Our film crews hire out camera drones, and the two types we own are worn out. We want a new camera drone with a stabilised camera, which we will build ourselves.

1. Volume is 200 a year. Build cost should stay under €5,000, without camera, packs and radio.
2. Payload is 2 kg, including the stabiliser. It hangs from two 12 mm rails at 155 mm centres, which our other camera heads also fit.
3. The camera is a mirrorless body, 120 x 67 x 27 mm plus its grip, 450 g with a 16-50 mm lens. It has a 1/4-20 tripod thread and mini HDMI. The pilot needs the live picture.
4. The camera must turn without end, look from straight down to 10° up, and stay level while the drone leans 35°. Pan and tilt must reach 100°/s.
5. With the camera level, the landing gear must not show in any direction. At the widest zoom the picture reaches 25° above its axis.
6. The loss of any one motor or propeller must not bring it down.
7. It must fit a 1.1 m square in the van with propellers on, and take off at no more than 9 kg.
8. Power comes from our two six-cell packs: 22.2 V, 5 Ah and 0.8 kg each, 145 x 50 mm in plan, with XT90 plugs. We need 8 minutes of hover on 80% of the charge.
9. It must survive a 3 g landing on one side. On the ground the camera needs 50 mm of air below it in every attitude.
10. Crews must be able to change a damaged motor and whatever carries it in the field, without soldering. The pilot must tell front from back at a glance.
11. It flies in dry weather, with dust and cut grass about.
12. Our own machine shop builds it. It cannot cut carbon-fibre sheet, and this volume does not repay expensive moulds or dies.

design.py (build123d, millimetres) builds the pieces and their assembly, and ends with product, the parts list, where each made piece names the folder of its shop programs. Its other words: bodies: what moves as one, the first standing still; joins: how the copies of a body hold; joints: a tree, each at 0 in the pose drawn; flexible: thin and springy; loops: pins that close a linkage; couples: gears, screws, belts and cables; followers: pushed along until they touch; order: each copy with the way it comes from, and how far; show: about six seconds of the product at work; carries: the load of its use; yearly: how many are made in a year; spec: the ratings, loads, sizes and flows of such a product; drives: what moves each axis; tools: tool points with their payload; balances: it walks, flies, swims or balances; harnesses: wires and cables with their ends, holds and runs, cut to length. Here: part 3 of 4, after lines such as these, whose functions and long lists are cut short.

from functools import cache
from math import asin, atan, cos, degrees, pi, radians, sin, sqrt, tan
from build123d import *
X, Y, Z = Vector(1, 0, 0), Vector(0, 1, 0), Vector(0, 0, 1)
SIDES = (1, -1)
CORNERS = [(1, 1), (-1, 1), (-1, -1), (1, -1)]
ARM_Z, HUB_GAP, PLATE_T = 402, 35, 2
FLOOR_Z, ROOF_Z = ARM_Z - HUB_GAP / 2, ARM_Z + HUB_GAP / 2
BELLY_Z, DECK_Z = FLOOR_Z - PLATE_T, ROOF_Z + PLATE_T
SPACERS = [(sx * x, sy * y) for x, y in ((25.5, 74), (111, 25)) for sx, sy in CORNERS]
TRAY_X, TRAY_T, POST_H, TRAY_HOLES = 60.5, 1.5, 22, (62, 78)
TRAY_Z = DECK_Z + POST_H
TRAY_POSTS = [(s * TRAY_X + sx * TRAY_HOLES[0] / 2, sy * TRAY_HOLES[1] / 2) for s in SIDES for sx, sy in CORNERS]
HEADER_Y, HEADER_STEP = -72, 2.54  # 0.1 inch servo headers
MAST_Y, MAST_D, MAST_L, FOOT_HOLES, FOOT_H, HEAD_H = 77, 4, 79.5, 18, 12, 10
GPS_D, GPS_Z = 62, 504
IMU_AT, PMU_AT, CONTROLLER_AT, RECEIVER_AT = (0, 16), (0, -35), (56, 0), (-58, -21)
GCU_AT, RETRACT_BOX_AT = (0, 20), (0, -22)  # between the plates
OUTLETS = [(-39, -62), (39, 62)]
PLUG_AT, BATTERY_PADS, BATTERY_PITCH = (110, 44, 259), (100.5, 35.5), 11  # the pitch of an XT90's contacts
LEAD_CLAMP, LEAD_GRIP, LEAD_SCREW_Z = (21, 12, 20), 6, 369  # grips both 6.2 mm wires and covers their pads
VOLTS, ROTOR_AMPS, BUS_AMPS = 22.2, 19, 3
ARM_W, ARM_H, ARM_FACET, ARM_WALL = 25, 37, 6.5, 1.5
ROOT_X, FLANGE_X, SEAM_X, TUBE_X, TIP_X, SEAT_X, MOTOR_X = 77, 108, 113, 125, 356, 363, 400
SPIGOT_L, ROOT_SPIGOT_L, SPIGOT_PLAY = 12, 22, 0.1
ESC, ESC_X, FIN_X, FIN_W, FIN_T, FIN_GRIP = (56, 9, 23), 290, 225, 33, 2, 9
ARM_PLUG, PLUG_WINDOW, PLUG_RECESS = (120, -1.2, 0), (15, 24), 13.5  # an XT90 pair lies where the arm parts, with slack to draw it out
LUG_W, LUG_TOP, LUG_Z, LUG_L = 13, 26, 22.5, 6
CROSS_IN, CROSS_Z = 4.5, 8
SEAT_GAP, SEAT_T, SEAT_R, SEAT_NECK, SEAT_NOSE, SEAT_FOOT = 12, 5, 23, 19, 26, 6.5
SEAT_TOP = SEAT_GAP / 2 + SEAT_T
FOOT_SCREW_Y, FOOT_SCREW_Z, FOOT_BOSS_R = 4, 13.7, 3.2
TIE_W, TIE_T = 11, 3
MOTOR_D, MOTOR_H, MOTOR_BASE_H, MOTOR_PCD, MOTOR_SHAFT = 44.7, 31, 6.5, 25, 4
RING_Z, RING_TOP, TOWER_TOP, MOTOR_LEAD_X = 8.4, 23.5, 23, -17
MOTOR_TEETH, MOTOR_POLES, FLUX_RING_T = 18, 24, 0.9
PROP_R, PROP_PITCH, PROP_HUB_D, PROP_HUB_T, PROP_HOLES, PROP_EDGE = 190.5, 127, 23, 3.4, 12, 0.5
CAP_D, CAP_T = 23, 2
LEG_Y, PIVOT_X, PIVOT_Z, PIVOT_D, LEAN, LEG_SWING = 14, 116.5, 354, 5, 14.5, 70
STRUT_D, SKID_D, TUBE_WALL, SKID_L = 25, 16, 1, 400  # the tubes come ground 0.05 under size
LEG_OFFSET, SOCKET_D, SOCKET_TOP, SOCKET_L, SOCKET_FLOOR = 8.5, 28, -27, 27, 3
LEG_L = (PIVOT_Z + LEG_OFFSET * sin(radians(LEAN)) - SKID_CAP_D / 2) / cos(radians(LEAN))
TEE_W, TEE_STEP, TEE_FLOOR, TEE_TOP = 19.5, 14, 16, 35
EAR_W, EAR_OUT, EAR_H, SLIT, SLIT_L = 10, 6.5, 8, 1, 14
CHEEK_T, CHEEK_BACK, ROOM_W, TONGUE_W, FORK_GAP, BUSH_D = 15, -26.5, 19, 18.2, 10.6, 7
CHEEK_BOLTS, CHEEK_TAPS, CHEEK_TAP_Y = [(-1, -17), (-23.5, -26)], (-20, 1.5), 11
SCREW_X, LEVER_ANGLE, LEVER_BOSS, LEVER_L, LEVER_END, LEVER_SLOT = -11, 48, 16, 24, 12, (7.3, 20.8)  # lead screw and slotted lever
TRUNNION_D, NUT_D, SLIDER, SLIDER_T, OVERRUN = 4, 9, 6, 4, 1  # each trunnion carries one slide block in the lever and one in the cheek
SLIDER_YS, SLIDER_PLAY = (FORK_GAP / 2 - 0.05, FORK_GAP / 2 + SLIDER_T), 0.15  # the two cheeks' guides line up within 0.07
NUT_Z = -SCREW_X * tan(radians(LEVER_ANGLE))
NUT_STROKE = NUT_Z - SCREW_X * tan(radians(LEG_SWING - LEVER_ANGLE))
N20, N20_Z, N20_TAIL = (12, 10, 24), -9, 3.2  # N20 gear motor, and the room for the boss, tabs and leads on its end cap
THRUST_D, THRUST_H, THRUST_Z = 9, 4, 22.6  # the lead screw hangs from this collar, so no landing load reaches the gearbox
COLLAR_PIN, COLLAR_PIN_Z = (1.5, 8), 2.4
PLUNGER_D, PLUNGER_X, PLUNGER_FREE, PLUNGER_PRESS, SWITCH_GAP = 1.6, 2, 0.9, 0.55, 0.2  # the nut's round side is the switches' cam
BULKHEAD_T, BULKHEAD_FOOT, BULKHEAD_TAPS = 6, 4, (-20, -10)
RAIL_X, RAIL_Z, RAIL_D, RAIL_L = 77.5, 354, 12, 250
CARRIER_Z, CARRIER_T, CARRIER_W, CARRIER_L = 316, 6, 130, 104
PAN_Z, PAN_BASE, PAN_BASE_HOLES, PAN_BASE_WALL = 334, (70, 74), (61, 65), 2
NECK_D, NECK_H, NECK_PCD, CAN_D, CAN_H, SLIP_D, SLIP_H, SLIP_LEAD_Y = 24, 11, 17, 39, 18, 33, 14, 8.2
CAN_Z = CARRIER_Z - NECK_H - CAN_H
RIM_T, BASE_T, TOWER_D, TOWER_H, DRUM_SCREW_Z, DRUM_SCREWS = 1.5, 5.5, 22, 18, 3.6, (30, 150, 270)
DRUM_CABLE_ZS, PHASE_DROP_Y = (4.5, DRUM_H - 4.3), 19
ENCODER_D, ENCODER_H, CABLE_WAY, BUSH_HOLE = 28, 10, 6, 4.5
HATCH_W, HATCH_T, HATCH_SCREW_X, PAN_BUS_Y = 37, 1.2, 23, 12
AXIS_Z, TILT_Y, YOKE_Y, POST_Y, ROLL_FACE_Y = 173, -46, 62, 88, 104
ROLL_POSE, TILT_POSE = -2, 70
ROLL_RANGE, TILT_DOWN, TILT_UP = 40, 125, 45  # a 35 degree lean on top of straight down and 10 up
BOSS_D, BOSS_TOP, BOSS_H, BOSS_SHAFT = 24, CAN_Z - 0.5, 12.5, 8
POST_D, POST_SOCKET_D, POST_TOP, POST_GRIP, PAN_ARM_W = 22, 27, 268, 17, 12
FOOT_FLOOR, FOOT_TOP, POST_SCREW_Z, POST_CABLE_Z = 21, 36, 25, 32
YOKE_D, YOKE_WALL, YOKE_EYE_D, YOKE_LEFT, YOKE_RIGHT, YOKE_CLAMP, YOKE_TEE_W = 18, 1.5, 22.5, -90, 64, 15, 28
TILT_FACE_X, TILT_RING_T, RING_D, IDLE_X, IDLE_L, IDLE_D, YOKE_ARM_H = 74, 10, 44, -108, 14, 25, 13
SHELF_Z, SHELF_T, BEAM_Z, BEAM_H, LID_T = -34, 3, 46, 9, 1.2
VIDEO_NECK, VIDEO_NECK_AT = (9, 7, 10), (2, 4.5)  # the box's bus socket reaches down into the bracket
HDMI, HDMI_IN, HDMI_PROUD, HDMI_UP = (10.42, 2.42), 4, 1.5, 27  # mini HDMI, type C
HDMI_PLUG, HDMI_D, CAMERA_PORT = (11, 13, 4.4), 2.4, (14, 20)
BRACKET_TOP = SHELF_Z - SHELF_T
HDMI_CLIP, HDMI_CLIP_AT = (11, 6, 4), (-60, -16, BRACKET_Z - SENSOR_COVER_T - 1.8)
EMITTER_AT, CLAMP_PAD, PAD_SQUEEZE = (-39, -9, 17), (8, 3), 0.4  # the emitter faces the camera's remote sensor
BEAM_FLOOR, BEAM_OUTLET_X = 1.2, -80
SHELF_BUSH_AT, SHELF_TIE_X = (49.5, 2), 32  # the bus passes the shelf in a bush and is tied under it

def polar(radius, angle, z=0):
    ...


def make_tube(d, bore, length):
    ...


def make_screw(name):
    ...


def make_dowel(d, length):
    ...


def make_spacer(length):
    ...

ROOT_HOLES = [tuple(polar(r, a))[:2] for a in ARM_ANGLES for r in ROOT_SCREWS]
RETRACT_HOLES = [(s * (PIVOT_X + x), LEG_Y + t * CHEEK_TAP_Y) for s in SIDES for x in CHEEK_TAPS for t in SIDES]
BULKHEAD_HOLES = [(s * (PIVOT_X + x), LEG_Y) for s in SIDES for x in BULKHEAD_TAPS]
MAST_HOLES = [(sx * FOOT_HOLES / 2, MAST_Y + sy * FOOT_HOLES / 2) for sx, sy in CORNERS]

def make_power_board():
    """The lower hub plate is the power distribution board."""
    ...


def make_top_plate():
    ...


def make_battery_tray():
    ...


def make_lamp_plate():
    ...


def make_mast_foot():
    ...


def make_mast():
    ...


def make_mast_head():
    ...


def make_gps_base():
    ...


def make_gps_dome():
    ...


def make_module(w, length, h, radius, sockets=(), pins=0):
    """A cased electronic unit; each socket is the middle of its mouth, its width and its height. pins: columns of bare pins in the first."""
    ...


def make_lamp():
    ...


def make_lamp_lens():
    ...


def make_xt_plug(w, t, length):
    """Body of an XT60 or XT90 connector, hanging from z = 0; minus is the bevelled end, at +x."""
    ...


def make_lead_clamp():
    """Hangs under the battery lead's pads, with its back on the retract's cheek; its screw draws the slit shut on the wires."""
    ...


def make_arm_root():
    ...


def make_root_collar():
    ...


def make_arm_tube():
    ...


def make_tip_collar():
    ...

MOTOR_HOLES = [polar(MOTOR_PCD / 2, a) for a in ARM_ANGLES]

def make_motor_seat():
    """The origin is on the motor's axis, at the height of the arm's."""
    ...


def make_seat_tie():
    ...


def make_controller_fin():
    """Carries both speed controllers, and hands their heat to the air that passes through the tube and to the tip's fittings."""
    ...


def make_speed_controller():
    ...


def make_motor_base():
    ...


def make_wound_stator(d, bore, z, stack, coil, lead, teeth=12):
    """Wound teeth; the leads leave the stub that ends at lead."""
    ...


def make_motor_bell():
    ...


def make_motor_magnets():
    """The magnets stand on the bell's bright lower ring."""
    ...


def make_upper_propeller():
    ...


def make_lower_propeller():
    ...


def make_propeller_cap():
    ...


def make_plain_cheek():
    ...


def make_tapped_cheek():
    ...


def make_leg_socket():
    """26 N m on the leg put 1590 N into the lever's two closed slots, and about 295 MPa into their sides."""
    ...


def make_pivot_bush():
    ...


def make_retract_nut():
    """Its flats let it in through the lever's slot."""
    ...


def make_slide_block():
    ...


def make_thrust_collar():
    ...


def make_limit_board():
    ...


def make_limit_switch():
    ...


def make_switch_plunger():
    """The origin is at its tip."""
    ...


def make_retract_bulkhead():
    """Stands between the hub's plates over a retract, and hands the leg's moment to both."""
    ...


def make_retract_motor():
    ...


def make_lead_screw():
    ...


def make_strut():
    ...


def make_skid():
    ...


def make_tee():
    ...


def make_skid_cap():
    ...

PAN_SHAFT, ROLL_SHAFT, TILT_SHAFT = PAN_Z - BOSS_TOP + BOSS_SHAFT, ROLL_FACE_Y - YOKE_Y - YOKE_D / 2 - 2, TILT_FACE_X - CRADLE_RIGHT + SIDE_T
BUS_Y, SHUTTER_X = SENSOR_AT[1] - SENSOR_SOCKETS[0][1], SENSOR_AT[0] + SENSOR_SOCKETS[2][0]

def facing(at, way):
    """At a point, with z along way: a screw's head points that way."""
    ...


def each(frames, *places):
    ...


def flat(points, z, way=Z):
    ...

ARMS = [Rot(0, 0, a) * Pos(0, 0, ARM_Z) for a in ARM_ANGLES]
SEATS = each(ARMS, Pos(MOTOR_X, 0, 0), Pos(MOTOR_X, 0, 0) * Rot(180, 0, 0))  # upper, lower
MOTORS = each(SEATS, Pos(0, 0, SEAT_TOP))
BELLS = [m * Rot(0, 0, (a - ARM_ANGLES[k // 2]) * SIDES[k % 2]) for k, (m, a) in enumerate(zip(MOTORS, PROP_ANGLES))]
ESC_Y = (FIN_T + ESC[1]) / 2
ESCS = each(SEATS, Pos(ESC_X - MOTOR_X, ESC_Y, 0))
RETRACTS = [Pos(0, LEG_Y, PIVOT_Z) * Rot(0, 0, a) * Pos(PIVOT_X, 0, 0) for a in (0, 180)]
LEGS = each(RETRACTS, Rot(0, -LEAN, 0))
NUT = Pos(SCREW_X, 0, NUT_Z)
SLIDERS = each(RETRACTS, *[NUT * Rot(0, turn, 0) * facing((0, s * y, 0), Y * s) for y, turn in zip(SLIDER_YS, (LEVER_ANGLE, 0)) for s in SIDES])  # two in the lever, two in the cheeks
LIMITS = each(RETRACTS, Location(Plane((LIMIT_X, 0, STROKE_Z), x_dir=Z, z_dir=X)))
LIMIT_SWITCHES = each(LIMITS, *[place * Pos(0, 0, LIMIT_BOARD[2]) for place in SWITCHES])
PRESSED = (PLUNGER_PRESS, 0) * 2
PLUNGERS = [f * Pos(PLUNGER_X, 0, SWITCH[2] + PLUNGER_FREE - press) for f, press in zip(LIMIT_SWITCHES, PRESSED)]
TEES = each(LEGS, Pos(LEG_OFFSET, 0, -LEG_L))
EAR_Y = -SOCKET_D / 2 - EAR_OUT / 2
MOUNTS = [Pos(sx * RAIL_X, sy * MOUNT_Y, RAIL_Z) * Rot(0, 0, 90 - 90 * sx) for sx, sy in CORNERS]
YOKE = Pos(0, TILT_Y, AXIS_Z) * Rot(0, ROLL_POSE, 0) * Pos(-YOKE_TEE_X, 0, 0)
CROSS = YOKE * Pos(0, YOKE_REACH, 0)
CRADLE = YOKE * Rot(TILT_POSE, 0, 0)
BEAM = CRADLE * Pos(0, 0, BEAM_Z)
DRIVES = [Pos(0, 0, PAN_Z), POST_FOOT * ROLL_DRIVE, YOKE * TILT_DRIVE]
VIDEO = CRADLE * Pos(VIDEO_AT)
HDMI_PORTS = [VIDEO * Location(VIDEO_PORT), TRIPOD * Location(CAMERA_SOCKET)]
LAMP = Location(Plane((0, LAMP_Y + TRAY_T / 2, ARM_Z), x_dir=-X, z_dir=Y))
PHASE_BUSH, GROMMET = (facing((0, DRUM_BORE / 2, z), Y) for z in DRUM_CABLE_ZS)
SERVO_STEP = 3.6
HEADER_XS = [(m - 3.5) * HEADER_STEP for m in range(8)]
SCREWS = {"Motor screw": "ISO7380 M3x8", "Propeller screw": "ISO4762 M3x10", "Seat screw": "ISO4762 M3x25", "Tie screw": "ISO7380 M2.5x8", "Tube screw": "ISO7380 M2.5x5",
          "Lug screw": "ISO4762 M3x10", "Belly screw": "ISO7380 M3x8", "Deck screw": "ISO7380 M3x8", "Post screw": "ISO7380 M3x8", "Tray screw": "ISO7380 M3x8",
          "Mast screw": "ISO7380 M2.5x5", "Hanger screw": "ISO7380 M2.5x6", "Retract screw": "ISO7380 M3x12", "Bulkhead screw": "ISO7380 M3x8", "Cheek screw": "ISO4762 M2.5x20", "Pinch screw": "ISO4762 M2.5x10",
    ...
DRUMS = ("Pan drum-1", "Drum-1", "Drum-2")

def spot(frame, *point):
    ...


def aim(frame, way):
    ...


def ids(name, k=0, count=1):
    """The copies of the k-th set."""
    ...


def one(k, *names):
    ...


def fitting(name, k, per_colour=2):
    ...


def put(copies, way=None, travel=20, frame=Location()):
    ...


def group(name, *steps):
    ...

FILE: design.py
def motor_steps(m):
    f = MOTORS[m]
    return [group(f"motor {m + 1}", put(fitting("motor seat", m, 4)),
                  put(one(m, "Motor base", "Motor stator", "Motor bell", "Motor magnets", "Motor flux ring") + ids("Motor bearing", m, 2), Z, 20, f), put(ids("Motor screw", m, 4), -Z, 12, f)),
            put([f"@motor {m + 1}"], Z, 30, f), put(ids("Seat screw", m, 2), -X, 30, f)]


def arm_steps(k):
    f = ARMS[k]
    tip = group(f"tip {k + 1}", put(fitting("tip collar", k)), *motor_steps(2 * k), *motor_steps(2 * k + 1), put(fitting("seat tie", k), X, 10, f), put(ids("Tie screw", k, 2), X, 12, f),
                put(ids("Controller fin", k), -X, 15, f), *[put(ids("Speed controller", 2 * k + i), Y * s, 10, f) for i, s in enumerate(SIDES)])
    return [group(f"arm {k + 1}", put(ids("Arm tube", k)), put(fitting("root collar", k), -X, 30, f), tip, put([f"@tip {k + 1}"], X, TIP_X - FIN_X + 5, f),
                  put(ids("Tube screw", 2 * k, 4), Y, 10, f), put(ids("Tube screw", 2 * k + 1, 4), -Y, 10, f)),
            put([f"@arm {k + 1}"], X, 20, f), put(ids("Lug screw", k, 2), X, 14, f)]


def retract_steps(k):
    f = RETRACTS[k]
    return [group(f"lever {k + 1}", put(ids("Leg socket", k)), put(ids("Pivot pin", k), Y, 30, f),
                  {**put(ids("Retract nut", k), Y, 25, f), "turn": {"at": spot(f * NUT, 0, 0, 0), "axis": aim(f, Y), "angle": LEVER_ANGLE}},
                  *[put(ids("Slide block", 4 * k + i), Y * s, 12, f) for i, s in enumerate(2 * SIDES)],
                  put(one(k, "Retract motor", "Lead screw"), -Z, 45, f), put(ids("Thrust collar", k), Z, 8, f), put(ids("Collar pin", k), X, 10, f),
                  group(f"limits {k + 1}", put(ids("Limit board", k)), put(ids("Limit switch", k, 2) + ids("Switch plunger", k, 2), X, 8, f)), put([f"@limits {k + 1}"], -X, 15, f)),
            group(f"retract {k + 1}", put(ids("Tapped cheek", k)), put(ids("Pivot bush", 2 * k), Y, 12, f), put([f"@lever {k + 1}"], -Y, 40, f),
                  put(ids("Plain cheek", k), -Y, 25, f), put(ids("Pivot bush", 2 * k + 1), -Y, 12, f), put(ids("Cheek screw", k, 2), -Y, 25, f)),
            put([f"@retract {k + 1}"], -Z), put(ids("Retract bulkhead", k), Z), put(ids("Retract screw", k, 4), Z)]


def leg_steps(k):
    f = LEGS[k]
    return [group(f"leg {k + 1}", put(ids("Tee", k)), put(ids("Skid", k), Y, SKID_L / 2 + 25, f), put(ids("Strut", k), Z, 25, f),
                  put(ids("Pinch screw", 2 * k + 1), X, 14, f), put(ids("Skid cap", 2 * k), Y, 30, f), put(ids("Skid cap", 2 * k + 1), -Y, 30, f)),
            put([f"@leg {k + 1}"], -Z, 30, f), put(ids("Pinch screw", 2 * k), X, 14, f)]


def drive_group(k, axis):
    f = DRIVES[k]
    rings = lambda i: one(2 * k + i, "Drive bearing inner", "Drive bearing outer")
    bushes = [put(ids("Shaft bush", 2 * k - 2 + i), Z * s, 6, f) for i, s in enumerate(SIDES) if k]
    spindle = group(f"{axis} spindle", put([f"{axis.capitalize()} shaft-1"]), put(ids("Drive rotor", k), Z, 15, f), *bushes)  # the bearings guide it before its magnets near the stator
    box = [put(ids("Cable bush", k), Y, 5, f), put(ids("Drum grommet", k - 1), Y, 5, f), put(ids("Driver box", k - 1), Y, 20, f)] if k else [put(ids("Cable bush", k), -Z, 12, f)]
    return group(f"{axis} drive", put(ids("Drive base", k)), put(rings(0), Z, 25, f), put(ids("Bearing spacer", k), Z, 15, f), put(rings(1), Z, 10, f), put(ids("Drive stator", k), Z, 20, f),
                 spindle, put([f"@{axis} spindle"], Z, 85, f), put(ids("Wave washer", k), -Z, 60, f), put(ids("Circlip", k), -Z, 60, f), put(one(k, "Encoder case", "Encoder hub"), -Z, 60, f),
                 put([DRUMS[k]], Z, 25, f), *box, *[put(ids("Drum screw", 3 * k + i), polar(1, a), 8, f) for i, a in enumerate(DRUM_SCREWS)],
                 *[put(ids("Driver board", k), Y, 15, f)] * (k > 0))


def lid_steps(k):
    return [put(ids("Driver lid", k - 1), Y, 14, DRIVES[k]), put(ids("Box screw", k - 1, 2), Y, 9, DRIVES[k]), put(ids("Drum cap", k), Z, 5, DRIVES[k])]


CRADLE_GROUP = group(
    "cradle", put(["Camera shelf-1"]), put(["Shelf bush-1"], -Z, 5, CRADLE), put(["Idle side-1", "Drive side-1"], Z, 10, CRADLE), put(ids("Shelf screw", 0, 4), -Z, 12, CRADLE), put(["Idle pin-1"], -X, 10, CRADLE),
    put(["Camera plate-1"], Z, 10, CRADLE), put(ids("Plate screw", 0, 2), -Z, 10, CRADLE), put(["Stop pin-4"], X, 10, CRADLE), put(["Camera-1", "Lens-1"], Z, 90, CRADLE), put(["Tripod screw-1"], -Z, 12, CRADLE),
    group("beam", put(["Cradle beam-1"]), put(["Camera clamp-1"], -Z, 10, CRADLE), put(ids("Clamp screw", 0, 2), Z, 16, CRADLE), put(["Clamp pad-1"], -Z, 15, CRADLE),
          put(["Shutter emitter-1"], -Y, 8, CRADLE)),
    put(["@beam"], Z, 45, CRADLE), put(["Cradle lid-1"], Z, 10, CRADLE), put(ids("Beam screw", 0, 4), Z, 20, CRADLE))
VIDEO_STEPS = [
    group("video", put(["Video bracket-1"]), put(["Video box-1", "Video socket-1"], Z, 15, CRADLE), put(ids("Face screw", 0, 4), -Y, 8, CRADLE), put(ids("Video box screw", 0, 2), -Z, 30, CRADLE),
          put(["Sensor board-1"], -Z, 10, CRADLE), put(ids("Sensor screw", 0, 2), -Z, 12, CRADLE)),
    put(["@video"], -Z, 10, CRADLE), put(["Sensor cover-1"], -Z, 5, CRADLE), put(ids("Bracket screw", 0, 3), -Z, 15, CRADLE),
    *[put(ids("HDMI plug", k), Z, HDMI_IN + 1, f) for k, f in enumerate(HDMI_PORTS)]]
YOKE_GROUP = group(
    "yoke", put(["Tilt arm-1"]), put(["Stop pin-2", "Stop pin-3"], -X, 10, YOKE), drive_group(2, "tilt"), put(["@tilt drive"], X, 25, YOKE), put(ids("Tilt drive screw", 0, 4), -X, 16, YOKE), put(["Yoke tube-1"], -X, 20, YOKE),
    put(["Yoke tee-1"], -X, 110, YOKE), CRADLE_GROUP, put(["@cradle"], -X, 12, YOKE), put(["Shaft set screw-3"], -Y, 14, CRADLE),
    put(["Idle arm-1"], -X, 25, YOKE), put(["Idle bearing inner-1", "Idle bearing outer-1"], -X, 15, YOKE), put(["Idle cap-1"], -X, 10, YOKE),
    put(ids("Yoke screw", 0, 4), Z, 8, YOKE), put(["Yoke plug-1"], -X, 6, YOKE), *VIDEO_STEPS)

GIMBAL_GROUP = group(
    "gimbal", put(["Carrier-1"]), put(["Cable bush-4"], Z, 8), put(["Slip ring can-1"], -Z), put(ids("Can screw", 0, 3), Z),
    group("pan head", put(["Pan base-1"]), drive_group(0, "pan"), put(["@pan drive"], Z, 60), put(ids("Pan drive screw", 0, 4), -Z), put(["Driver board-1"], -Z, 10)),
    put(["@pan head"], Z, 50), put(ids("Pan base screw", 0, 4), Z),
    put(["Slip ring stator-1", "Slip ring rotor-1"], -Z, 30), {"put": ["Pan hatch-1"], "path": [[0, 0, -8], [0, 30, 0]]}, put(ids("Hatch screw", 0, 2), -Z, 12), put(["Drum cap-1"], Z, 5),
    put(["Pan arm-1"], -Z), put(["Pan end screw-1"], -Z), put(["Shaft set screw-1"], X, 12),
    group("post", put(["Roll housing-1"]), put(["Stop pin-1"], -Y, 10), put(["Post-1"], Z), put(["Post foot screw-1"], X, 8), put(["Post foot screw-2"], -X, 8), put(["Cable bush-5"], Y, 8),
          drive_group(1, "roll"), put(["@roll drive"], Y, 40), put(ids("Drive screw", 0, 4), -Y, 25)),
    put(["@post"], -Z, 25), put(["Post head screw-1"], X, 8), put(["Post head screw-2"], -X, 8),
    YOKE_GROUP, put(["@yoke"], -Y, 30), put(["Shaft set screw-2"], -X, 10, YOKE), put(["Tee lock screw-1"], X, 10, YOKE), put(["Tee plug-1"], -Y, 5),
    *lid_steps(1), *lid_steps(2), put(ids("Damper", 0, 8), Z, 10), put(ids("Gimbal mount", 0, 4), Z, 10),
    put(ids("Keeper post", 0, 4), Z, 25), put(ids("Keeper screw", 0, 4), -Z, 10))
ORDER = [
    put(["Power board-1"]), put(ids("Outlet", 0, 2) + ["Battery plug-1"], -Z), put([c for k in range(4) for c in fitting("arm root", k)] + ids("Hub spacer", 0, 8), Z), put(ids("Belly screw", 0, 16), -Z),
    put(ids("Rail hanger", 0, 4), -Z), put(ids("Hanger screw", 0, 8), Z), *retract_steps(0), *retract_steps(1),
    put(["Lead clamp-1"], -Z), put(["Lead clamp screw-1"], Y), put(["Gimbal controller-1", "Retract controller-1"], Z),
    group("lamp", put(["Lamp plate-1"]), put(["Status lamp-1", "Lamp lens-1"], Y)), put(["@lamp"], Z, 40), *[step for k in range(4) for step in arm_steps(k)],
    group("deck", put(["Top plate-1"]), put(ids("Tray post", 0, 8) + ["Mast foot-1"], Z), put(ids("Post screw", 0, 8) + ids("Mast screw", 0, 4), -Z),
          put(["Flight controller-1", "Inertial unit-1", "Power module-1", "Radio receiver-1"], Z, 30)),
    put(["@deck"], Z), put(ids("Deck screw", 0, 16) + ids("Bulkhead screw", 0, 4), Z), put(["Mast-1"], Z), put(["Mast head-1"], Z), put(["Satellite receiver base-1", "Satellite receiver dome-1"], Z),
    put(ids("Battery tray", 0, 2), Z), put(ids("Tray screw", 0, 8), Z), GIMBAL_GROUP, put(["@gimbal"], -Z, 60), put(ids("Rail", 0, 2), -Y, RAIL_L),
    put(ids("Rail set screw", 0, 4), -Z, 6), *[put(ids("Rail set screw", 4 + i), X, 6, f) for i, f in enumerate(MOUNTS)],
    put(["Rail cap-1", "Rail cap-3"], Y), put(["Rail cap-2", "Rail cap-4"], -Y), *leg_steps(0), *leg_steps(1),
    *[put(copies, s * Z) for i, (s, name) in enumerate(zip(SIDES, ("Upper propeller", "Lower propeller")))
      for copies in (ids(name, 0, 4), [f"Propeller cap-{m + 1}" for m in range(i, 8, 2)], [c for m in range(i, 8, 2) for c in ids("Propeller screw", m, 2)])]]


def drive_case(k):
    """Of the roll or tilt drive."""
    return (one(k, "Drive base", "Bearing spacer", "Drive stator", "Encoder case", "Drum cap", "Cable bush", "Driver board") + ids("Drive bearing outer", k, 2) + ids("Drum screw", k, 3)
            + one(k - 1, "Drum", "Driver box", "Driver lid") + ids("Box screw", k - 1, 2))


def drive_output(k):
    return one(k, "Drive rotor", "Encoder hub", "Shaft set screw", "Wave washer", "Circlip") + ids("Drive bearing inner", k, 2) + ids("Shaft bush", k - 1, 2) * (k > 0) + [SHAFTS[k]]


SHAFTS = ("Pan shaft-1", "Roll shaft-1", "Tilt shaft-1")
ROTORS = [f"{place} {level} rotor" for place in ("rear left", "rear right", "front right", "front left") for level in ("upper", "lower")]
HANDS = ("left", "right")
BLOCKS = [f"{hand} block {i}" for hand in HANDS for i in (1, 2)]
ENDS = [f"{hand} {state} switch" for hand in HANDS for state in ("down", "up")]
BODIES = {
    "airframe": ["Power board-1"],
    **{name: one(m, "Motor bell", "Motor magnets", "Motor flux ring", "Propeller cap") + ids("Propeller screw", m, 2) + ids(("Upper propeller", "Lower propeller")[m % 2], m // 2) for m, name in enumerate(ROTORS)},
    **{f"{hand} leg": one(k, "Leg socket", "Pivot pin", "Strut", "Tee", "Skid") + ids("Pinch screw", k, 2) + ids("Skid cap", k, 2) for k, hand in enumerate(HANDS)},
    **{f"{hand} nut": ids("Retract nut", k) + ids("Slide block", 2 * k + 1, 2) for k, hand in enumerate(HANDS)},
    **{name: ids("Slide block", 4 * (i // 2) + i % 2) for i, name in enumerate(BLOCKS)},
    **{name: ids("Switch plunger", i) for i, name in enumerate(ENDS)},
    **{f"{hand} screw": one(k, "Lead screw", "Thrust collar", "Collar pin") for k, hand in enumerate(HANDS)},
    "post": drive_output(0) + drive_case(1) + one(0, "Drum grommet", "Slip ring rotor", "Pan arm", "Pan end screw", "Stop pin", "Post", "Roll housing")
    + ids("Post head screw", 0, 2) + ids("Post foot screw", 0, 2) + ids("Cable bush", 4) + ids("Drive screw", 0, 4),
    "yoke": drive_output(1) + drive_case(2) + one(0, "Yoke tee", "Yoke tube", "Idle arm", "Tilt arm", "Idle cap", "Idle bearing outer", "Tee plug", "Yoke plug", "Tee lock screw")
    + ["Stop pin-2", "Stop pin-3"] + ids("Yoke screw", 0, 4) + ids("Tilt drive screw", 0, 4) + ids("Drum grommet", 1),
    "cradle": drive_output(2) + one(0, "Idle side", "Drive side", "Idle pin", "Idle bearing inner", "Camera shelf", "Cradle beam", "Cradle lid", "Camera clamp", "Sensor board", "Camera", "Lens", "Tripod screw", "Video box")
    + one(0, "Camera plate", "Clamp pad", "Shutter emitter") + ["Stop pin-4", "Shelf bush-1"] + ids("Plate screw", 0, 2) + ids("Shelf screw", 0, 4) + ids("Beam screw", 0, 4) + ids("Sensor screw", 0, 2) + ids("Clamp screw", 0, 2)
    + one(0, "Video bracket", "Video socket", "Sensor cover") + ids("HDMI plug", 0, 2) + ids("Face screw", 0, 4) + ids("Video box screw", 0, 2) + ids("Bracket screw", 0, 3)}
JOINS = [
    # thermal adhesive
    *[[f"Speed controller-{m + 1}", f"Controller fin-{m // 2 + 1}", "glue"] for m in range(8)],
    *[ids("Controller fin", k) + fitting("tip collar", k) + ["glue"] for k in range(4)],
    # double-sided tape
    *[[cap, drum, "glue"] for cap, drum in zip(ids("Drum cap", 0, 3), DRUMS)], ["Clamp pad-1", "Camera clamp-1", "glue"],
    *[[unit, "Top plate-1", "glue"] for unit in one(0, "Flight controller", "Inertial unit", "Power module", "Radio receiver")],
    *[[unit, "Power board-1", "glue"] for unit in one(0, "Gimbal controller", "Retract controller")],
    ["Status lamp-1", "Lamp plate-1", "glue"], ["Satellite receiver base-1", "Mast head-1", "glue"],
    # epoxy
    *[ids("Arm tube", k) + fitting("root collar", k) + ["glue"] for k in range(4)], *[one(k, "Skid", "Tee") + ["glue"] for k in range(2)],
    ["Mast-1", "Mast foot-1", "glue"], ["Mast-1", "Mast head-1", "glue"], ["Post-1", "Roll housing-1", "glue"], ["Post-1", "Pan arm-1", "glue"], ["Shutter emitter-1", "Camera clamp-1", "glue"],
    *[["Yoke tube-1", c, "glue"] for c in one(0, "Yoke tee", "Idle arm", "Tilt arm")],
    # retaining compound, each on its pilot and shoulder; inner rings, encoders and the slip ring's rotor take a weak grade and can be drawn off
    *[join + ["glue"] for k, shaft in enumerate(SHAFTS) for join in (one(k, "Drive stator", "Drive base"), one(k, "Encoder case", "Drive base"),
                                                                    *[[c, shaft] for c in one(k, "Drive rotor", "Encoder hub") + ids("Drive bearing inner", k, 2)])],
    *[[c, f"Retract nut-{k + 1}", "glue"] for k in range(2) for c in ids("Slide block", 2 * k + 1, 2)],
    ["Roll shaft-1", "Yoke tee-1", "glue"], ["Idle pin-1", "Idle side-1", "glue"], ["Idle bearing inner-1", "Idle pin-1", "glue"],
    ["Slip ring rotor-1", "Pan shaft-1", "glue"],
    # three dabs of neutral silicone, which keep it from turning and let it follow the shaft
    ["Slip ring stator-1", "Slip ring can-1", "glue"],

    *[[c, "Power board-1", "solder"] for c in ids("Outlet", 0, 2)], *[[f"Limit switch-{i + 1}", f"Limit board-{i // 2 + 1}", "solder"] for i in range(4)],
    *[one(k, "Strut", holder) + ["clamp"] for k in range(2) for holder in ("Leg socket", "Tee")],
    *[[f"Damper-{i + 1}", plate, "snap"] for i in range(8) for plate in ("Carrier-1", f"Gimbal mount-{i // 2 + 1}")],
    *[[f"Keeper post-{i + 1}", f"Damper-{2 * i + 1 + (sy > 0)}", "rests"] for i, (_, sy) in enumerate(CORNERS)],
    *[one(k, "Pivot pin", "Leg socket") + ["press"] for k in range(2)],
    *[[f"Pivot bush-{i + 1}", f"{('Tapped', 'Plain')[i % 2]} cheek-{i // 2 + 1}", "press"] for i in range(4)],
    *[[f"{tube} cap-{i + 1}", f"{tube}-{i // 2 + 1}", "press"] for tube in ("Skid", "Rail") for i in range(4)],
    *[[c, f"Drive base-{k + 1}", "press"] for k in range(3) for c in ids("Drive bearing outer", k, 2)],
    *[one(k, "Drum grommet", "Drum") + ["press"] for k in range(2)],
    *[[bush, wall, "press"] for bush, wall in zip(ids("Cable bush", 0, 5), ["Drive base-1"] + ids("Drum", 0, 2) + one(0, "Carrier", "Roll housing"))],
    ["Shelf bush-1", "Camera shelf-1", "press"], ["Yoke plug-1", "Yoke tube-1", "press"],
    *[[f"Shaft bush-{i + 1}", SHAFTS[1 + i // 2], "press"] for i in range(4)], *[[f"Circlip-{k + 1}", shaft, "snap"] for k, shaft in enumerate(SHAFTS)],
    ["Idle cap-1", "Idle arm-1", "press"], ["Tee plug-1", "Yoke tee-1", "press"], *[one(k, "Collar pin", "Thrust collar") + ["press"] for k in range(2)],
    *[[pin, holder, "press"] for pin, holder in zip(ids("Stop pin", 0, 4), one(0, "Roll housing", "Tilt arm", "Tilt arm", "Drive side"))]]
JOINTS = [
    *[{"name": name, "type": "hinge", "on": "airframe", "moves": name, "at": spot(f, 0, 0, 0), "axis": aim(f, Z)} for name, f in zip(ROTORS, MOTORS)],
    *[joint for hand, f in zip(HANDS, RETRACTS) for joint in (
        {"name": f"{hand} leg", "type": "hinge", "on": "airframe", "moves": f"{hand} leg", "at": spot(f, 0, 0, 0), "axis": aim(f, -Y), "range": [0, LEG_SWING], "lifted": True},
        {"name": f"{hand} nut", "type": "slide", "on": "airframe", "moves": f"{hand} nut", "at": spot(f, SCREW_X, 0, NUT_Z), "axis": [0, 0, -1], "range": [0, NUT_STROKE]},
        {"name": f"{hand} screw", "type": "hinge", "on": "airframe", "moves": f"{hand} screw", "at": spot(f, SCREW_X, 0, N20_Z), "axis": [0, 0, 1]})],
    *[{"name": name, "type": "slide", "on": f"{HANDS[i // 2]} leg", "moves": name, "at": spot(RETRACTS[i // 2] * NUT, 0, SIDES[i % 2] * (SLIDER_YS[0] + SLIDER_T / 2), 0),
       "axis": aim(RETRACTS[i // 2], -NUT.position), "range": [0, NUT.position.length + SCREW_X]} for i, name in enumerate(BLOCKS)],
    *[{"name": name, "type": "slide", "on": "airframe", "moves": name, "at": spot(f, 0, 0, 0), "axis": aim(f, -Z), "range": [-press, PLUNGER_FREE - press]} for name, f, press in zip(ENDS, PLUNGERS, PRESSED)],
    {"name": "pan", "type": "hinge", "on": "airframe", "moves": "post", "at": [0, 0, PAN_Z], "axis": [0, 0, 1]},
    {"name": "roll", "type": "hinge", "on": "post", "moves": "yoke", "at": [0, ROLL_FACE_Y, AXIS_Z], "axis": [0, 1, 0], "range": [-ROLL_RANGE - ROLL_POSE, ROLL_RANGE - ROLL_POSE]},
    {"name": "tilt", "type": "hinge", "on": "yoke", "moves": "cradle", "at": spot(DRIVES[2], 0, 0, 0), "axis": aim(YOKE, -X), "range": [TILT_POSE - TILT_DOWN, TILT_POSE + TILT_UP]}]

# ---- wiring ----
# VBAT 22.2 V: 48 A in hover, 152 A at the rotors' rated torque, 240 A for seconds. Each of the two packs has an XT90 of its own (90 A, 120 A for seconds):
# one on the AWG8 lead, one on the power board. From the board an AWG10 pair goes to an XT90 in each arm's root (38 A), on to two 40 A speed controllers,
# and by bullets to the motors. As on any multirotor the motors' path and the two spare XT60 outlets have no fuse.
# Fused feeds from the board: 2 A to the power module (7.4 V for flight controller, inertial unit, satellite receiver, lamp and radio),
# 2 A to the retract controller (12 V to each N20 motor, through a limit switch and diode for each end of its stroke) and 3 A to the gimbal controller.
# The gimbal's bus has three 1 A contacts a pole, and CAN. It runs plug pair under the hub > pan driver > slip ring > roll driver > hollow roll shaft > tilt driver >
# hollow tilt shaft > sensor board > shutter emitter and, behind 0.5 A, video box. It carries 0.8 A with all axes at rated torque and 2.3 A with one of them at its peak;
# each driver has its motor's phases, its encoder and a shunt, and together they keep under 3 A.
# There are no brakes or fans. The pilot's disarm switch stops all drives, the packs' plugs cut them off.
WORLD = Location()
POWER = (("VBAT", "red"), ("GND", "black"))
BUS = (("+22V", "red"), ("GND", "brown"), ("CANH", "orange"), ("CANL", "yellow"))
PHASES = (("U", "black"), ("V", "black"), ("W", "black"))
BUS_PINS, PHASE_PINS, ENCODER_PINS = ["+22V"] * 3 + ["GND"] * 3 + ["CANH", "CANL"], list("UUVVWW"), ["+3V3", "GND", "SCK", "MISO"]
CAN = [[net, str(k + 1), str(k + 1), colour, 0.3] for k, (net, colour) in enumerate((("+7V4", "red"), *BUS[1:]))]
PORT_Y, PORT_Z = 24, DECK_Z + 7.5  # floor of the flight controller's sockets


def end(on, by, frame, at, out, row=None, **words):
    return {"on": on, "by": by, "at": spot(frame, *at), "out": aim(frame, out), **({"row": aim(frame, row)} if row else {}), **words}


def socket(number, board="Power board-1", **words):
    return {"board": board, "ref": f"J{number}", **words}


def port(x, by, side=1):
    return end("Flight controller-1", by, WORLD, (CONTROLLER_AT[0] + x, side * PORT_Y, PORT_Z), Y * side, Z, after="Deck screw-1", keyed="numbered sleeves")


def stuck(by, on, frame, at, along):
    return {"by": by, "on": on, "at": spot(frame, *at), "along": aim(frame, along)}


def tied(on, frame, at, along):
    return {"tie": on, "at": spot(frame, *at), "along": aim(frame, along)}


def grommet(k):
    return {"by": f"Drum grommet-{k}", "at": spot(DRIVES[k] * GROMMET, 0, 0, 1), "along": aim(DRIVES[k], -Y)}


def way(frame, *points):
    return [spot(frame, *point) for point in points]


def servo(signal, middle="+7V4"):
    return (signal, "orange"), (middle, "red"), ("GND", "brown")


def wires(leads, size, amps, a="a", b="b"):
    return [[net, f"{a}.{k + 1}", f"{b}.{k + 1}", f"{size} {colour}", 0.05 if net.startswith("CAN") else amps] for k, (net, colour) in enumerate(leads)]


def lead(name, after, a, b, via, content, cover=None, covered=("a", "b"), **holds):
    """A harness without branches, from end a to end b; content: its wires, or one cable."""
    run = ["a", *via, "b"]
    i, j = map(run.index, covered)
    runs = [run[:i + 1]] * (i > 0) + [{"via": run[i:j + 1], "cover": cover} if cover else run] + [run[j:]] * (run[j] != "b")
    return {"name": name, "after": after, "ends": {"a": a, "b": b}, "holds": holds, "runs": runs,
            **({"cables": [{**content, "from": "a", "to": "b"}]} if isinstance(content, dict) else {"wires": content})}


def battery_lead(k):
    (net, colour), (x, y), aside = POWER[k], BATTERY_PADS, -SIDES[k] * BATTERY_PITCH / 2
    return lead(f"Battery lead {colour}", "Lead clamp-1", socket((1, 7)[k], out=[0, 0, -1]), end("Battery plug-1", "solder", Pos(PLUG_AT), (aside, 0, 0), Z),
                [14, "clamp", 112, [x + aside + 6, y + 4, 305]], wires([(net, colour)], "AWG8 silicone", 4 * ROTOR_AMPS),
                clamp={"by": "Lead clamp-1", "at": [x + aside, y, LEAD_SCREW_Z], "along": [0, 0, -1]})


def arm_leads(k):
    """The hub's half and the arm's half of an arm's supply, plugged together while the arm is held off its root."""
    f = ARMS[k]
    plug = lambda out, mate: end(fitting("root collar", k)[0], "XT90", f, ARM_PLUG, out, Z, mates=mate)
    controllers = {f"c{i}": end(f"Speed controller-{2 * k + i + 1}", "solder", f, (ESC_X - ESC[0] / 2, s * ESC_Y, -5), -X, Z, pitch=6) for i, s in enumerate(SIDES)}
    return [lead(f"Root feed {k + 1}", fitting("arm root", k)[0], socket(k + 11, out=[0, 0, 1]), plug(-X, f"Feed {k + 1}.plug"), [71, *way(f, (56, -1, 7), (75, -1, 1))], wires(POWER, "AWG10 silicone", 2 * ROTOR_AMPS)),
            {"name": f"Feed {k + 1}", "after": f"Speed controller-{2 * k + 2}", "ends": {"plug": plug(X, f"Root feed {k + 1}.b"), **controllers},
             "holds": {"fork": {"at": spot(f, FIN_X - 12, 0, -5), "along": aim(f, -X)}},
             "runs": [*[[name, 50, *way(f, (FIN_X + 10, s * ESC_Y, -5)), "fork"] for name, s in zip(controllers, SIDES)],
                      ["fork", 97, *way(f, (198, -3, -11), (172, -3, 11), (152, -2, -3)), "plug"]],
             "wires": [wire for name in controllers for wire in wires(POWER, "AWG14 silicone", ROTOR_AMPS, "plug", name)]}]


def rotor_leads(m):
    arm, esc, k = SEATS[m] * Pos(-MOTOR_X, 0, 0), f"Speed controller-{m + 1}", m // 2 + 1
    hub, s = ARMS[m // 2], SIDES[m % 2]
    return [lead(f"Phases {m + 1}", esc, end(f"Motor stator-{m + 1}", "lead", MOTORS[m], (MOTOR_LEAD_X + 1, 0, 3), -Z, Y, pitch=3), end(esc, "bullet", arm, (ESC_X + ESC[0] / 2, ESC_Y, 0), X, Z, pitch=6),
                 [63, *way(arm, (378, 0, 4.5), (364, 1, 3), (347, 3, 2))], wires(PHASES, "AWG16 silicone", ROTOR_AMPS)),
            lead(f"Throttle {m + 1}", f"@arm {k}", end(esc, "lead", hub, (ESC_X - ESC[0] / 2, s * ESC_Y, 7), -X, Z, pitch=1.2), socket(m + 21, keyed="numbered sleeves"),
                 [232, *way(hub, (215, s * 4, 9), (190, 7, 4 - 2 * s), (150, 5.4, 3 - 2 * s), (100, 5.4, 3 - 2 * s), (78, s * 4, 7), (68, s * 9, 9), (62, s * 18, 9))], wires(servo(f"M{m + 1}", "OPTO"), "AWG26 silicone", 0.02))]


def retract_leads(k):
    f, s, board, poles = RETRACTS[k], SIDES[k], f"Limit board-{k + 1}", (("M+", "red"), ("M-", "black"))
    return [lead(f"Retract motor {k + 1}", f"@lever {k + 1}", end(f"Retract motor-{k + 1}", "lead", f, (SCREW_X - 4.7, 0, N20_Z - N20[2] - 1.5), -X, Y, pitch=0.9), socket(2, board, out=[0, 0, -1]),
                 [24, *way(f, (-19.5, 0, -28))], wires((("MOTOR", "red"), poles[1]), "AWG28 PTFE", 0.8)),
            lead(f"Retract {k + 1}", f"@lever {k + 1}", socket(1, board, out=aim(f, -X)),
                 end("Retract controller-1", "JST PH 2", WORLD, (s * 20, -26, FLOOR_Z + 5), X * s, Y, after="Retract controller-1", keyed="one on each side"),
                 [16, "cheek", 108, *way(WORLD, (s * 85, LEG_Y, BELLY_Z), (s * 82, 6, FLOOR_Z + 6), (s * 72, -16, FLOOR_Z + 5), (s * 54, -19, FLOOR_Z + 5), (s * 36, -24, FLOOR_Z + 5))],
                 wires(poles, "AWG26 silicone", 0.8), cheek=stuck("tape", f"Tapped cheek-{k + 1}", f, (CHEEK_BACK - 1.2, 1.5, 17), Z))]


def drive_leads(k, axis):
    f, board = DRIVES[k], f"Driver board-{k + 1}"
    if k:
        phases, encoder = [33, *way(f, (0, 23, 4.4), (-0.5, 28, 3.6), (0, 32, 8), (0, 32, 15))], [32, *way(f, (-1.5, 26, -2), (-1, 32.5, 0.6), (1, 33, 5))]
    else:
        phases, encoder = [33, *way(f, (0, PHASE_DROP_Y, 0.5), (-1, 22, -5.5), (-1.5, 30, -7), (-1.5, 33, -11))], [22, *way(f, (2, 18, -5), (2.4, 15, -10.5), (2, 16, -13.5))]
    return [lead(f"{axis} phases", board, end(f"Drive stator-{k + 1}", "lead", f, (0, 15.7, 4), Y, X, pitch=0.8), socket(3, board, fitted_in_place=True),
                 phases, wires([(net, "black") for net in PHASE_PINS], "AWG28 PTFE", 0.45)),
            lead(f"{axis} encoder", f"@{axis.lower()} drive" if k else board, end(f"Encoder case-{k + 1}", "lead", f, (-1.2, ENCODER_D / 2, -2), Y, X, pitch=0.75), socket(4, board),
                 encoder, wires([(net, "grey") for net in ENCODER_PINS], "AWG30 PTFE", 0.02))]


def gimbal_plug(out, mate, **words):
    """The pair under the hub at which the gimbal's bus parts."""
    return end("Power board-1", "PicoBlade 8", WORLD, (21, 46, BELLY_Z - 10), out, Y, mates=mate, **words)


def hdmi_end(k, on):
    return end(on, "HDMI", HDMI_PORTS[k], (0, -HDMI_PLUG[1], HDMI_PLUG[2] / 2), -Y, drawn=f"HDMI plug-{k + 1}")


BUS_WIRES = wires([(net, "black") for net in BUS_PINS], "AWG28 PTFE", BUS_AMPS / 3)  # the CAN pair is twisted throughout
CAN_CABLE = {"kind": "4x0.08 twisted-pair cable", "d": 2.6, "cores": CAN}
SHAFT_WAY = ((2.5, 32, 10), (2, 33, 18), (0, 28, DRUM_CABLE_ZS[1]))  # from a driver's outlet into its drum
HARNESSES = [
    battery_lead(0), battery_lead(1), *[harness for k in range(4) for harness in arm_leads(k)],
    *[harness for m in range(8) for harness in rotor_leads(m)], *retract_leads(0), *retract_leads(1),
    {"name": "Throttle loom", "after": "Lug screw-8",
     "ends": {**{f"h{m}": socket(m + 31, keyed="numbered sleeves") for m in range(8)}, **{f"c{m}": port((m - 3.5) * SERVO_STEP, "Dupont 3", -1) for m in range(8)}},
     "holds": {"slot": {"at": [13, -69, DECK_Z + 5], "along": [1, 0.2, 0.3]}, "fan": {"at": [37, -60, DECK_Z + 11], "along": [1, 0.6, 0]}},
     "runs": [*[[f"h{m}", 43 - 2 * m + m // 4, [0.8 * x - 1, HEADER_Y, ROOF_Z - 1], "slot"] for m, x in enumerate(HEADER_XS)], {"via": ["slot", 28, "fan"], "cover": "ties"},
              *[["fan", 25 + 5 * m // 2 + m // 6, f"c{m}"] for m in range(8)]],
     "wires": [wire for m in range(8) for wire in wires(servo(f"M{m + 1}", "OPTO"), "AWG26 silicone", 0.02, f"h{m}", f"c{m}")]},
    lead("Power module feed", "Lug screw-8", socket(4, keyed="wired alike, either will do"), end("Power module-1", "lead", WORLD, (-19.5, -30, DECK_Z + 7), -X, Y, pitch=1.5, after="Deck screw-1"),
         [85, *way(WORLD, (-51, 3, ROOF_Z - 4), (-46, 0, DECK_Z + 6), (-33, -10, DECK_Z + 4), (-29, -25, DECK_Z + 7))], wires((("FEED1", "red"), POWER[1]), "AWG24 silicone", 0.5)),
    lead("Gimbal feed", "Gimbal controller-1", socket(5), end("Gimbal controller-1", "lead", WORLD, (25, 18, FLOOR_Z + 12), X, Y, pitch=1.5),
         [35, *way(WORLD, (41, 13, FLOOR_Z + 20))], wires((("FEED2", "red"), POWER[1]), "AWG22 silicone", BUS_AMPS)),
    lead("Retract feed", "Retract controller-1", socket(6, keyed="wired alike, either will do"), end("Retract controller-1", "lead", WORLD, (20, -14, FLOOR_Z + 6), X, Y, pitch=1.5),
         [36, *way(WORLD, (35, -12, FLOOR_Z + 19))], wires((("FEED3", "red"), POWER[1]), "AWG24 silicone", 0.8)),
    lead("Retract signal", "Lug screw-8", end("Retract controller-1", "lead", WORLD, (10, -10, FLOOR_Z + 5), Y, X, pitch=1.2), port(14, "Dupont 3"),
         [115, *way(WORLD, (14, -2, FLOOR_Z + 14), (34, 4, ROOF_Z - 6), (54, 26, ROOF_Z - 3), (63, 44, ROOF_Z), (68, 47, PORT_Z - 2))], wires(servo("GEAR"), "AWG26 silicone", 0.05), "bonded"),
    lead("Radio", "Deck screw-1", end("Radio receiver-1", "Dupont 3", WORLD, (-38, -16, DECK_Z + 8), X, Y), port(-14, "Dupont 3"),
         [135, *way(WORLD, (0, -13, DECK_Z + 12), (21, -6, DECK_Z + 13), (22, 32, DECK_Z + 15), (24, 46, DECK_Z + 14), (37, 49, PORT_Z + 2))], wires(servo("SBUS"), "AWG26 silicone", 0.1), "bonded"),
    lead("Flight supply", "Deck screw-1", end("Power module-1", "lead", WORLD, (14, -21.5, DECK_Z + 4), Y), port(-9, "JST GH 4"),
         [125, *way(WORLD, (26, 0, DECK_Z + 3), (22, 38, DECK_Z + 3), (33, 55, DECK_Z + 3), (46, 44, PORT_Z - 1))], CAN_CABLE),
    lead("Inertial bus", "Deck screw-1", end("Inertial unit-1", "JST GH 4", WORLD, (5, 33.5, DECK_Z + 9), Y, X, keyed="either port will do"), port(-3.5, "JST GH 4"),
         [95, *way(WORLD, (10, 56, DECK_Z + 10), (32, 63, DECK_Z + 10), (51, 50, PORT_Z + 1))], CAN_CABLE),
    lead("Lamp", "@lamp", end("Status lamp-1", "lead", LAMP, (0, 0, 0), -Z), port(2.5, "JST GH 4"),
         [130, *way(WORLD, (0, 58, ARM_Z + 4), (5, 52, ROOF_Z), (18, 57, DECK_Z + 5), (40, 67, DECK_Z + 5), (57, 52, PORT_Z))], CAN_CABLE),
    lead("Gimbal command", "Lug screw-8", end("Gimbal controller-1", "JST GH 4", WORLD, (12, 36, FLOOR_Z + 12), Y, X), port(8.5, "JST GH 4"),
         [90, *way(WORLD, (14, 47, FLOOR_Z + 18), (30, 48, ROOF_Z - 3), (50, 45, ROOF_Z - 3), (59, 44, DECK_Z + 2))], wires((("+7V4", "red"), *BUS[1:]), "AWG28 silicone", 0.05), "twisted"),
    lead("Satellite", "Satellite receiver base-1", end("Satellite receiver base-1", "lead", WORLD, (5, MAST_Y - GPS_D / 2 - 2, GPS_Z + 3), -Y),
         end("Inertial unit-1", "JST GH 4", WORLD, (-5, 33.5, DECK_Z + 9), Y, X, keyed="either port will do"),
         [92, *way(WORLD, (-1, 31, GPS_Z - 7), (-8, 45, 484), (-6, 68, 474)), "mast", 55, *way(WORLD, (-5, 64, DECK_Z + 13))], {**CAN_CABLE, "d": 3.4},
         mast=tied("Mast-1", WORLD, (-2.7, MAST_Y - 2.7, 456), -Z)),
    *[lead(f"Aerial {k + 1}", "Deck screw-1", end("Radio receiver-1", "lead", WORLD, (-78, y, DECK_Z + 8), -X), {"by": "open", "at": tip, "out": back}, [length], {"kind": "grey coax", "d": 1.4})
      for k, (y, length, tip, back) in enumerate(((-18, 56, [-132, -18, DECK_Z + 14], [1, 0, -0.2]), (-30, 48, [-102, -62, DECK_Z + 8], [0, 1, 0])))],
    *[harness for k, axis in enumerate(("Pan", "Roll", "Tilt")) for harness in drive_leads(k, axis)],
    lead("Gimbal tail", "Gimbal controller-1", end("Gimbal controller-1", "JST GH 8", WORLD, (-4, 36, FLOOR_Z + 6), Y, X), gimbal_plug(-X, "Gimbal bus.b"),
         [45, *way(WORLD, (-3, 51, FLOOR_Z), (2, 50, BELLY_Z - 8))], BUS_WIRES, "twisted"),
    lead("Gimbal bus", "Driver board-1", socket(1, "Driver board-1", keyed="wired alike, either will do"), gimbal_plug(X, "Gimbal tail.b", after="Rail-1"),
         [60, *way(DRIVES[0], (1.7, 33, -11), (4, 29, -5), (11, 16, -6), (22, PAN_BUS_Y, -9)), "base", 78, *way(WORLD, (41, 20, PAN_Z - 2), (41, 35, 356))], BUS_WIRES, "twisted", ("base", "b"),
         base=stuck("glue", "Pan base-1", DRIVES[0], ((PAN_BASE[0] - PAN_BASE_WALL) / 2, PAN_BUS_Y, -9.6), X)),
    lead("Slip ring in", "Slip ring stator-1", end("Slip ring stator-1", "lead", WORLD, (6.6, SLIP_LEAD_Y, CAN_Z + SLIP_H - 1), -X, Z, pitch=0.75), socket(2, "Driver board-1", keyed="wired alike, either will do", fitted_in_place=True),
         [38, *way(WORLD, (0, SLIP_LEAD_Y, CAN_Z + CAN_H), (0, SLIP_LEAD_Y, CARRIER_Z), (0, 12, CARRIER_Z + 4.5), (-1, 16.5, CARRIER_Z + 4.5))], BUS_WIRES),
    lead("Slip ring out", "@post", end("Slip ring rotor-1", "lead", WORLD, (0, SLIP_LEAD_Y, CAN_Z + 2), -Z, X, pitch=0.75), socket(1, "Driver board-2", keyed="wired alike, either will do", fitted_in_place=True),
         [52, *way(WORLD, (0, 14, BOSS_TOP - 5)), "arm", 146, *way(WORLD, (0, 72, POST_TOP + 3), (0, 82, POST_TOP + 2), (0, POST_Y - 2, POST_TOP - 15), (0, POST_Y, AXIS_Z + POST_CABLE_Z + 6)),
          *way(DRIVES[1], (0, 32, -6), (1.5, 35, 2), (0.5, 36.5, 10), (0.5, 33, 15))], BUS_WIRES, arm=tied("Pan arm-1", WORLD, (1.9, 52, 277), (0, 1, -0.3))),
    lead("Roll bus", "@yoke", socket(2, "Driver board-2", keyed="wired alike, either will do", fitted_in_place=True), socket(1, "Driver board-3", keyed="wired alike, either will do"),
         [26, *way(DRIVES[1], *SHAFT_WAY), "drum", 200, *way(DRIVES[1], (0, 5, 23.4), (0, 0, 17), (0, 0, -ROLL_SHAFT)), *way(CROSS, (10, 0, 0), (YOKE_RIGHT - 4, -2, 0), (YOKE_RIGHT + 4, -12, 0), (TILT_FACE_X - 1, -38, 0)),
          "arm", 51, *way(DRIVES[2], (1, 46, -2), (1.5, 39, -2), (1.5, 35.5, 2), (0.5, 36.5, 10), (0.5, 33, 15))], BUS_WIRES,
         drum=grommet(1), arm=tied("Tilt arm-1", DRIVES[2], (0, 61, 0.3), (0, -1, 0.3))),
    lead("Tilt bus", "@cradle", socket(2, "Driver board-3", keyed="wired alike, either will do", fitted_in_place=True), socket(1, "Sensor board-1", after="@video", fitted_in_place=True),
         [26, *way(DRIVES[2], *SHAFT_WAY), "drum", 130, *way(DRIVES[2], (0, 5, 23.4), (0, 0, 17), (0, 0, 2 - TILT_SHAFT)),
          *way(CRADLE, (49.5, 0, -5), (50.5, 1, -18), (*SHELF_BUSH_AT, SHELF_Z), (*SHELF_BUSH_AT, BRACKET_TOP), (44, BUS_Y, BRACKET_TOP - 4)), "shelf", 64, *way(CRADLE, (-15, BUS_Y, BRACKET_TOP - 4))], BUS_WIRES,
         drum=grommet(2), shelf=tied("Camera shelf-1", CRADLE, (SHELF_TIE_X, BUS_Y, BRACKET_TOP - 1.4), -X)),
    lead("Video bus", "Sensor screw-1", socket(2, "Sensor board-1"), end("Video box-1", "JST GH 4", VIDEO, (*VIDEO_NECK_AT, -VIDEO_NECK[2]), -Z, X),
         [22], wires((("VIDEO", "red"), *BUS[1:]), "AWG28 silicone", 0.2)),
    lead("Shutter", "@beam", end("Shutter emitter-1", "lead", CRADLE, Vector(EMITTER_AT) - Y, -Y, X, pitch=0.8), socket(3, "Sensor board-1", after="@video", fitted_in_place=True),
         [225, *way(CRADLE, (EMITTER_AT[0], -14, 24)), *way(BEAM, (EMITTER_AT[0], -10.5, 0), (-48, -3, 5), (-74, 2, 5), (BEAM_OUTLET_X, 14, 6)),
          *way(CRADLE, (BEAM_OUTLET_X, 29, 42), (-72, 33, 5), (-56, 36, SHELF_Z + 2), (SHUTTER_X, 28, BRACKET_TOP - 4))],
         wires((("ANODE", "orange"), ("CATHODE", "brown")), "AWG28 PTFE", 0.02), "twisted"),
    lead("HDMI", "HDMI plug-2", hdmi_end(0, "Video socket-1"), hdmi_end(1, "Camera-1"),
         [90, *way(CRADLE, (-53, -51.5, -20), (-64, -49, -32), (-76, -35, -42), (-76, -22, -47)), "clip", 85, *way(CRADLE, (-24, -13, -48)), "shelf", 60, *way(CRADLE, (41, -11, -31), (45, -11, -19))],
         {"kind": "black slim HDMI cable", "d": HDMI_D, "amps": 0.1},
         clip={"by": "Sensor cover-1", "at": spot(CRADLE, *HDMI_CLIP_AT), "along": aim(CRADLE, X)}, shelf=stuck("tape", "Camera shelf-1", CRADLE, (18, -2.5, BRACKET_TOP - 1.3), X))]

# ---- assembly ----

if __name__ == "__main__":
    def at(places, piece):
        return [place * piece for place in places]

    def screws(name, places):
        return at(places, make_screw(SCREWS[name]))

    root, collar, tip_collar, motor_seat, tie = make_arm_root(), make_root_collar(), make_tip_collar(), make_motor_seat(), make_seat_tie()
    ties = each(ARMS, Pos(MOTOR_X + SEAT_NOSE, 0, 0) * Rot(0, 90, 0))
    hub_z = MOTOR_H + PROP_HUB_T / 2
    outputs = [DRIVES[0], DRIVES[1] * Rot(0, 0, ROLL_POSE), DRIVES[2] * Rot(0, 0, TILT_POSE - 90)]
    assembly = Compound(children=[
        Pos(0, 0, BELLY_Z) * make_power_board(),  # Power board-1
        Pos(0, 0, ROOF_Z) * make_top_plate(),  # Top plate-1
        *at(flat(SPACERS, FLOOR_Z), make_spacer(HUB_GAP)),  # Hub spacer
        *at(flat(TRAY_POSTS, DECK_Z), make_spacer(POST_H)),  # Tray post
        *at([Pos(s * TRAY_X, 0, TRAY_Z) for s in SIDES], make_battery_tray()),  # Battery tray
        *screws("Belly screw", flat(SPACERS + ROOT_HOLES, BELLY_Z, -Z)),  # Belly screw
        *screws("Deck screw", flat(SPACERS + ROOT_HOLES, DECK_Z)),  # Deck screw
        *screws("Post screw", flat(TRAY_POSTS, ROOF_Z, -Z)),  # Post screw
        *screws("Tray screw", flat(TRAY_POSTS, TRAY_Z + TRAY_T)),  # Tray screw
        Pos(0, MAST_Y, DECK_Z) * make_mast_foot(),  # Mast foot-1
        *screws("Mast screw", flat(MAST_HOLES, ROOF_Z, -Z)),  # Mast screw
        Pos(0, MAST_Y, DECK_Z + 2) * make_mast(),  # Mast-1
        Pos(0, MAST_Y, GPS_Z - HEAD_H) * make_mast_head(),  # Mast head-1
        Pos(0, MAST_Y, GPS_Z) * make_gps_base(),  # Satellite receiver base-1
        Pos(0, MAST_Y, GPS_Z) * make_gps_dome(),  # Satellite receiver dome-1
        LAMP * Pos(0, 0, -TRAY_T) * make_lamp_plate(),  # Lamp plate-1
        LAMP * make_lamp(),  # Status lamp-1

        LAMP * make_lamp_lens(),  # Lamp lens-1
        Pos(*CONTROLLER_AT, DECK_Z) * make_module(39, 54, 15, 3, [(0, -27, 7.5, 31, 9), (0, 27, 7.5, 33, 9)]),  # Flight controller-1
        Pos(*IMU_AT, DECK_Z) * make_module(30, 41, 29, 3, [(0, 20.5, 9, 20, 5)]),  # Inertial unit-1
        Pos(*PMU_AT, DECK_Z) * make_module(39, 27, 14, 2, [(7, -13.5, 7.5, 21, 8.5)], pins=8),  # Power module-1
        Pos(*RECEIVER_AT, DECK_Z) * make_module(40, 25, 12, 2, [(20, 5, 8, 8, 3)]),  # Radio receiver-1
        Pos(*GCU_AT, FLOOR_Z) * make_module(50, 32, 16, 2, [(12, 16, 12, 6.6, 4.6), (-4, 16, 6, 11.6, 4.6)]),  # Gimbal controller-1
        Pos(*RETRACT_BOX_AT, FLOOR_Z) * make_module(40, 24, 9, 2, [(s * 20, -4, 5, 6.4, 5) for s in SIDES]),  # Retract controller-1
        *at([Pos(x, y, BELLY_Z) * Rot(0, 0, -90) for x, y in OUTLETS], make_xt_plug(15.5, 8.2, 16)),  # Outlet
        Pos(PLUG_AT) * make_xt_plug(21, 10, 18),  # Battery plug-1
        Pos(*BATTERY_PADS, BELLY_Z) * make_lead_clamp(),  # Lead clamp-1
        *screws("Lead clamp screw", [facing((BATTERY_PADS[0], LEG_Y + CHEEK_T + LEAD_CLAMP[1], LEAD_SCREW_Z), Y)]),  # Lead clamp screw

        *at(ARMS[:2], root),  # Silver arm root
        *at(ARMS[2:], root),  # Red arm root
        *at(ARMS[:2], collar),  # Silver root collar
        *at(ARMS[2:], collar),  # Red root collar
        *screws("Lug screw", each(ARMS, *[facing((SEAM_X + LUG_L, 0, s * LUG_Z), X) for s in SIDES])),  # Lug screw
        *at(ARMS, make_arm_tube()),  # Arm tube
        *screws("Tube screw", each(ARMS, *[facing((x, s * ARM_W / 2, t * CROSS_Z), Y * s) for s in SIDES for x in (TUBE_X + CROSS_IN, TIP_X - CROSS_IN) for t in SIDES])),  # Tube screw
        *at(each(ARMS, Pos(0, FIN_T / 2, 0) * Rot(90, 0, 0)), make_controller_fin()),  # Controller fin
        *at(ESCS, make_speed_controller()),  # Speed controller
        *at(ARMS[:2], tip_collar),  # Silver tip collar
        *at(ARMS[2:], tip_collar),  # Red tip collar
        *at(SEATS[:4], motor_seat),  # Silver motor seat
        *at(SEATS[4:], motor_seat),  # Red motor seat
        *screws("Seat screw", each(SEATS, *[facing((TIP_X - SPIGOT_L - MOTOR_X, s * FOOT_SCREW_Y, FOOT_SCREW_Z), -X) for s in SIDES])),  # Seat screw
        *at(ties[:2], tie),  # Silver seat tie
        *at(ties[2:], tie),  # Red seat tie
        *screws("Tie screw", each(SEATS, facing((SEAT_NOSE + TIE_T, 0, SEAT_TOP - SEAT_T / 2), X))),  # Tie screw
        *at(MOTORS, make_motor_base()),  # Motor base
        *at(MOTORS, make_wound_stator(40, 16, 8.8, 14, 1.5, (MOTOR_LEAD_X + 1, 0, 3), MOTOR_TEETH)),  # Motor stator
        *at(each(MOTORS, Pos(0, 0, 1.5), Pos(0, 0, TOWER_TOP - 4)), make_tube(11, MOTOR_SHAFT, 4)),  # Motor bearing
        *screws("Motor screw", each(MOTORS, *flat(MOTOR_HOLES, -SEAT_T, -Z))),  # Motor screw
        *at(BELLS, make_motor_bell()),  # Motor bell
        *at(BELLS, make_motor_magnets()),  # Motor magnets
        *at(each(BELLS, Pos(0, 0, RING_Z)), make_tube(MOTOR_D, MOTOR_D - 2 * FLUX_RING_T, RING_TOP - RING_Z)),  # Motor flux ring
        *at(each(BELLS[::2], Pos(0, 0, hub_z)), make_upper_propeller()),  # Upper propeller
        *at(each(BELLS[1::2], Pos(0, 0, hub_z) * Rot(180, 0, 0)), make_lower_propeller()),  # Lower propeller
        *at(each(BELLS, Pos(0, 0, MOTOR_H + PROP_HUB_T)), make_propeller_cap()),  # Propeller cap
        *screws("Propeller screw", each(BELLS, *[Pos(s * PROP_HOLES / 2, 0, MOTOR_H + PROP_HUB_T + CAP_T) for s in SIDES])),  # Propeller screw

        *at(RETRACTS, make_plain_cheek()),  # Plain cheek
        *at(RETRACTS, make_tapped_cheek()),  # Tapped cheek
        *screws("Cheek screw", each(RETRACTS, *[facing((x, 2 - CHEEK_T, z), -Y) for x, z in CHEEK_BOLTS])),  # Cheek screw
        *at(each(RETRACTS, Pos(0, 0, FLOOR_Z - PIVOT_Z)), make_retract_bulkhead()),  # Retract bulkhead
        *screws("Retract screw", flat(RETRACT_HOLES, FLOOR_Z + BULKHEAD_FOOT)),  # Retract screw
        *screws("Bulkhead screw", flat(BULKHEAD_HOLES, DECK_Z)),  # Bulkhead screw
        *at(each(RETRACTS, *[facing((0, s * CHEEK_T, 0), Y * s) for s in SIDES]), make_pivot_bush()),  # Pivot bush
        *at(each(RETRACTS, facing((0, -CHEEK_T, 0), Y)), make_dowel(PIVOT_D, 2 * CHEEK_T)),  # Pivot pin
        *at(each(RETRACTS, Pos(SCREW_X, 0, N20_Z)), make_retract_motor()),  # Retract motor
        *at(each(RETRACTS, Pos(SCREW_X, 0, N20_Z)), make_lead_screw()),  # Lead screw
        *at(each(RETRACTS, Pos(SCREW_X, 0, THRUST_Z)), make_thrust_collar()),  # Thrust collar
        *at(each(RETRACTS, facing((SCREW_X - COLLAR_PIN[1] / 2, 0, THRUST_Z + COLLAR_PIN_Z), X)), make_dowel(COLLAR_PIN[0] + 0.02, COLLAR_PIN[1])),  # Collar pin
        *at(each(RETRACTS, NUT * Rot(90, 0, 0)), make_retract_nut()),  # Retract nut
        *at(SLIDERS, make_slide_block()),  # Slide block
        *at(LIMITS, make_limit_board()),  # Limit board
        *at(LIMIT_SWITCHES, make_limit_switch()),  # Limit switch
        *at(PLUNGERS, make_switch_plunger()),  # Switch plunger
        *at(LEGS, make_leg_socket()),  # Leg socket
        *at(each(TEES, Pos(0, 0, TEE_FLOOR)), make_strut()),  # Strut
        *at(TEES, make_tee()),  # Tee
        *screws("Pinch screw", each(LEGS, *[facing((LEG_OFFSET + EAR_W / 2, EAR_Y, z), X) for z in (SOCKET_TOP - SOCKET_L + EAR_H / 2, TEE_TOP - LEG_L - EAR_H / 2)])),  # Pinch screw
        *at(each(TEES, Rot(90, 0, 0)), make_skid()),  # Skid
        *at(each(TEES, *[facing((0, s * (SKID_L / 2), 0), Y * s) for s in SIDES]), make_skid_cap()),  # Skid cap
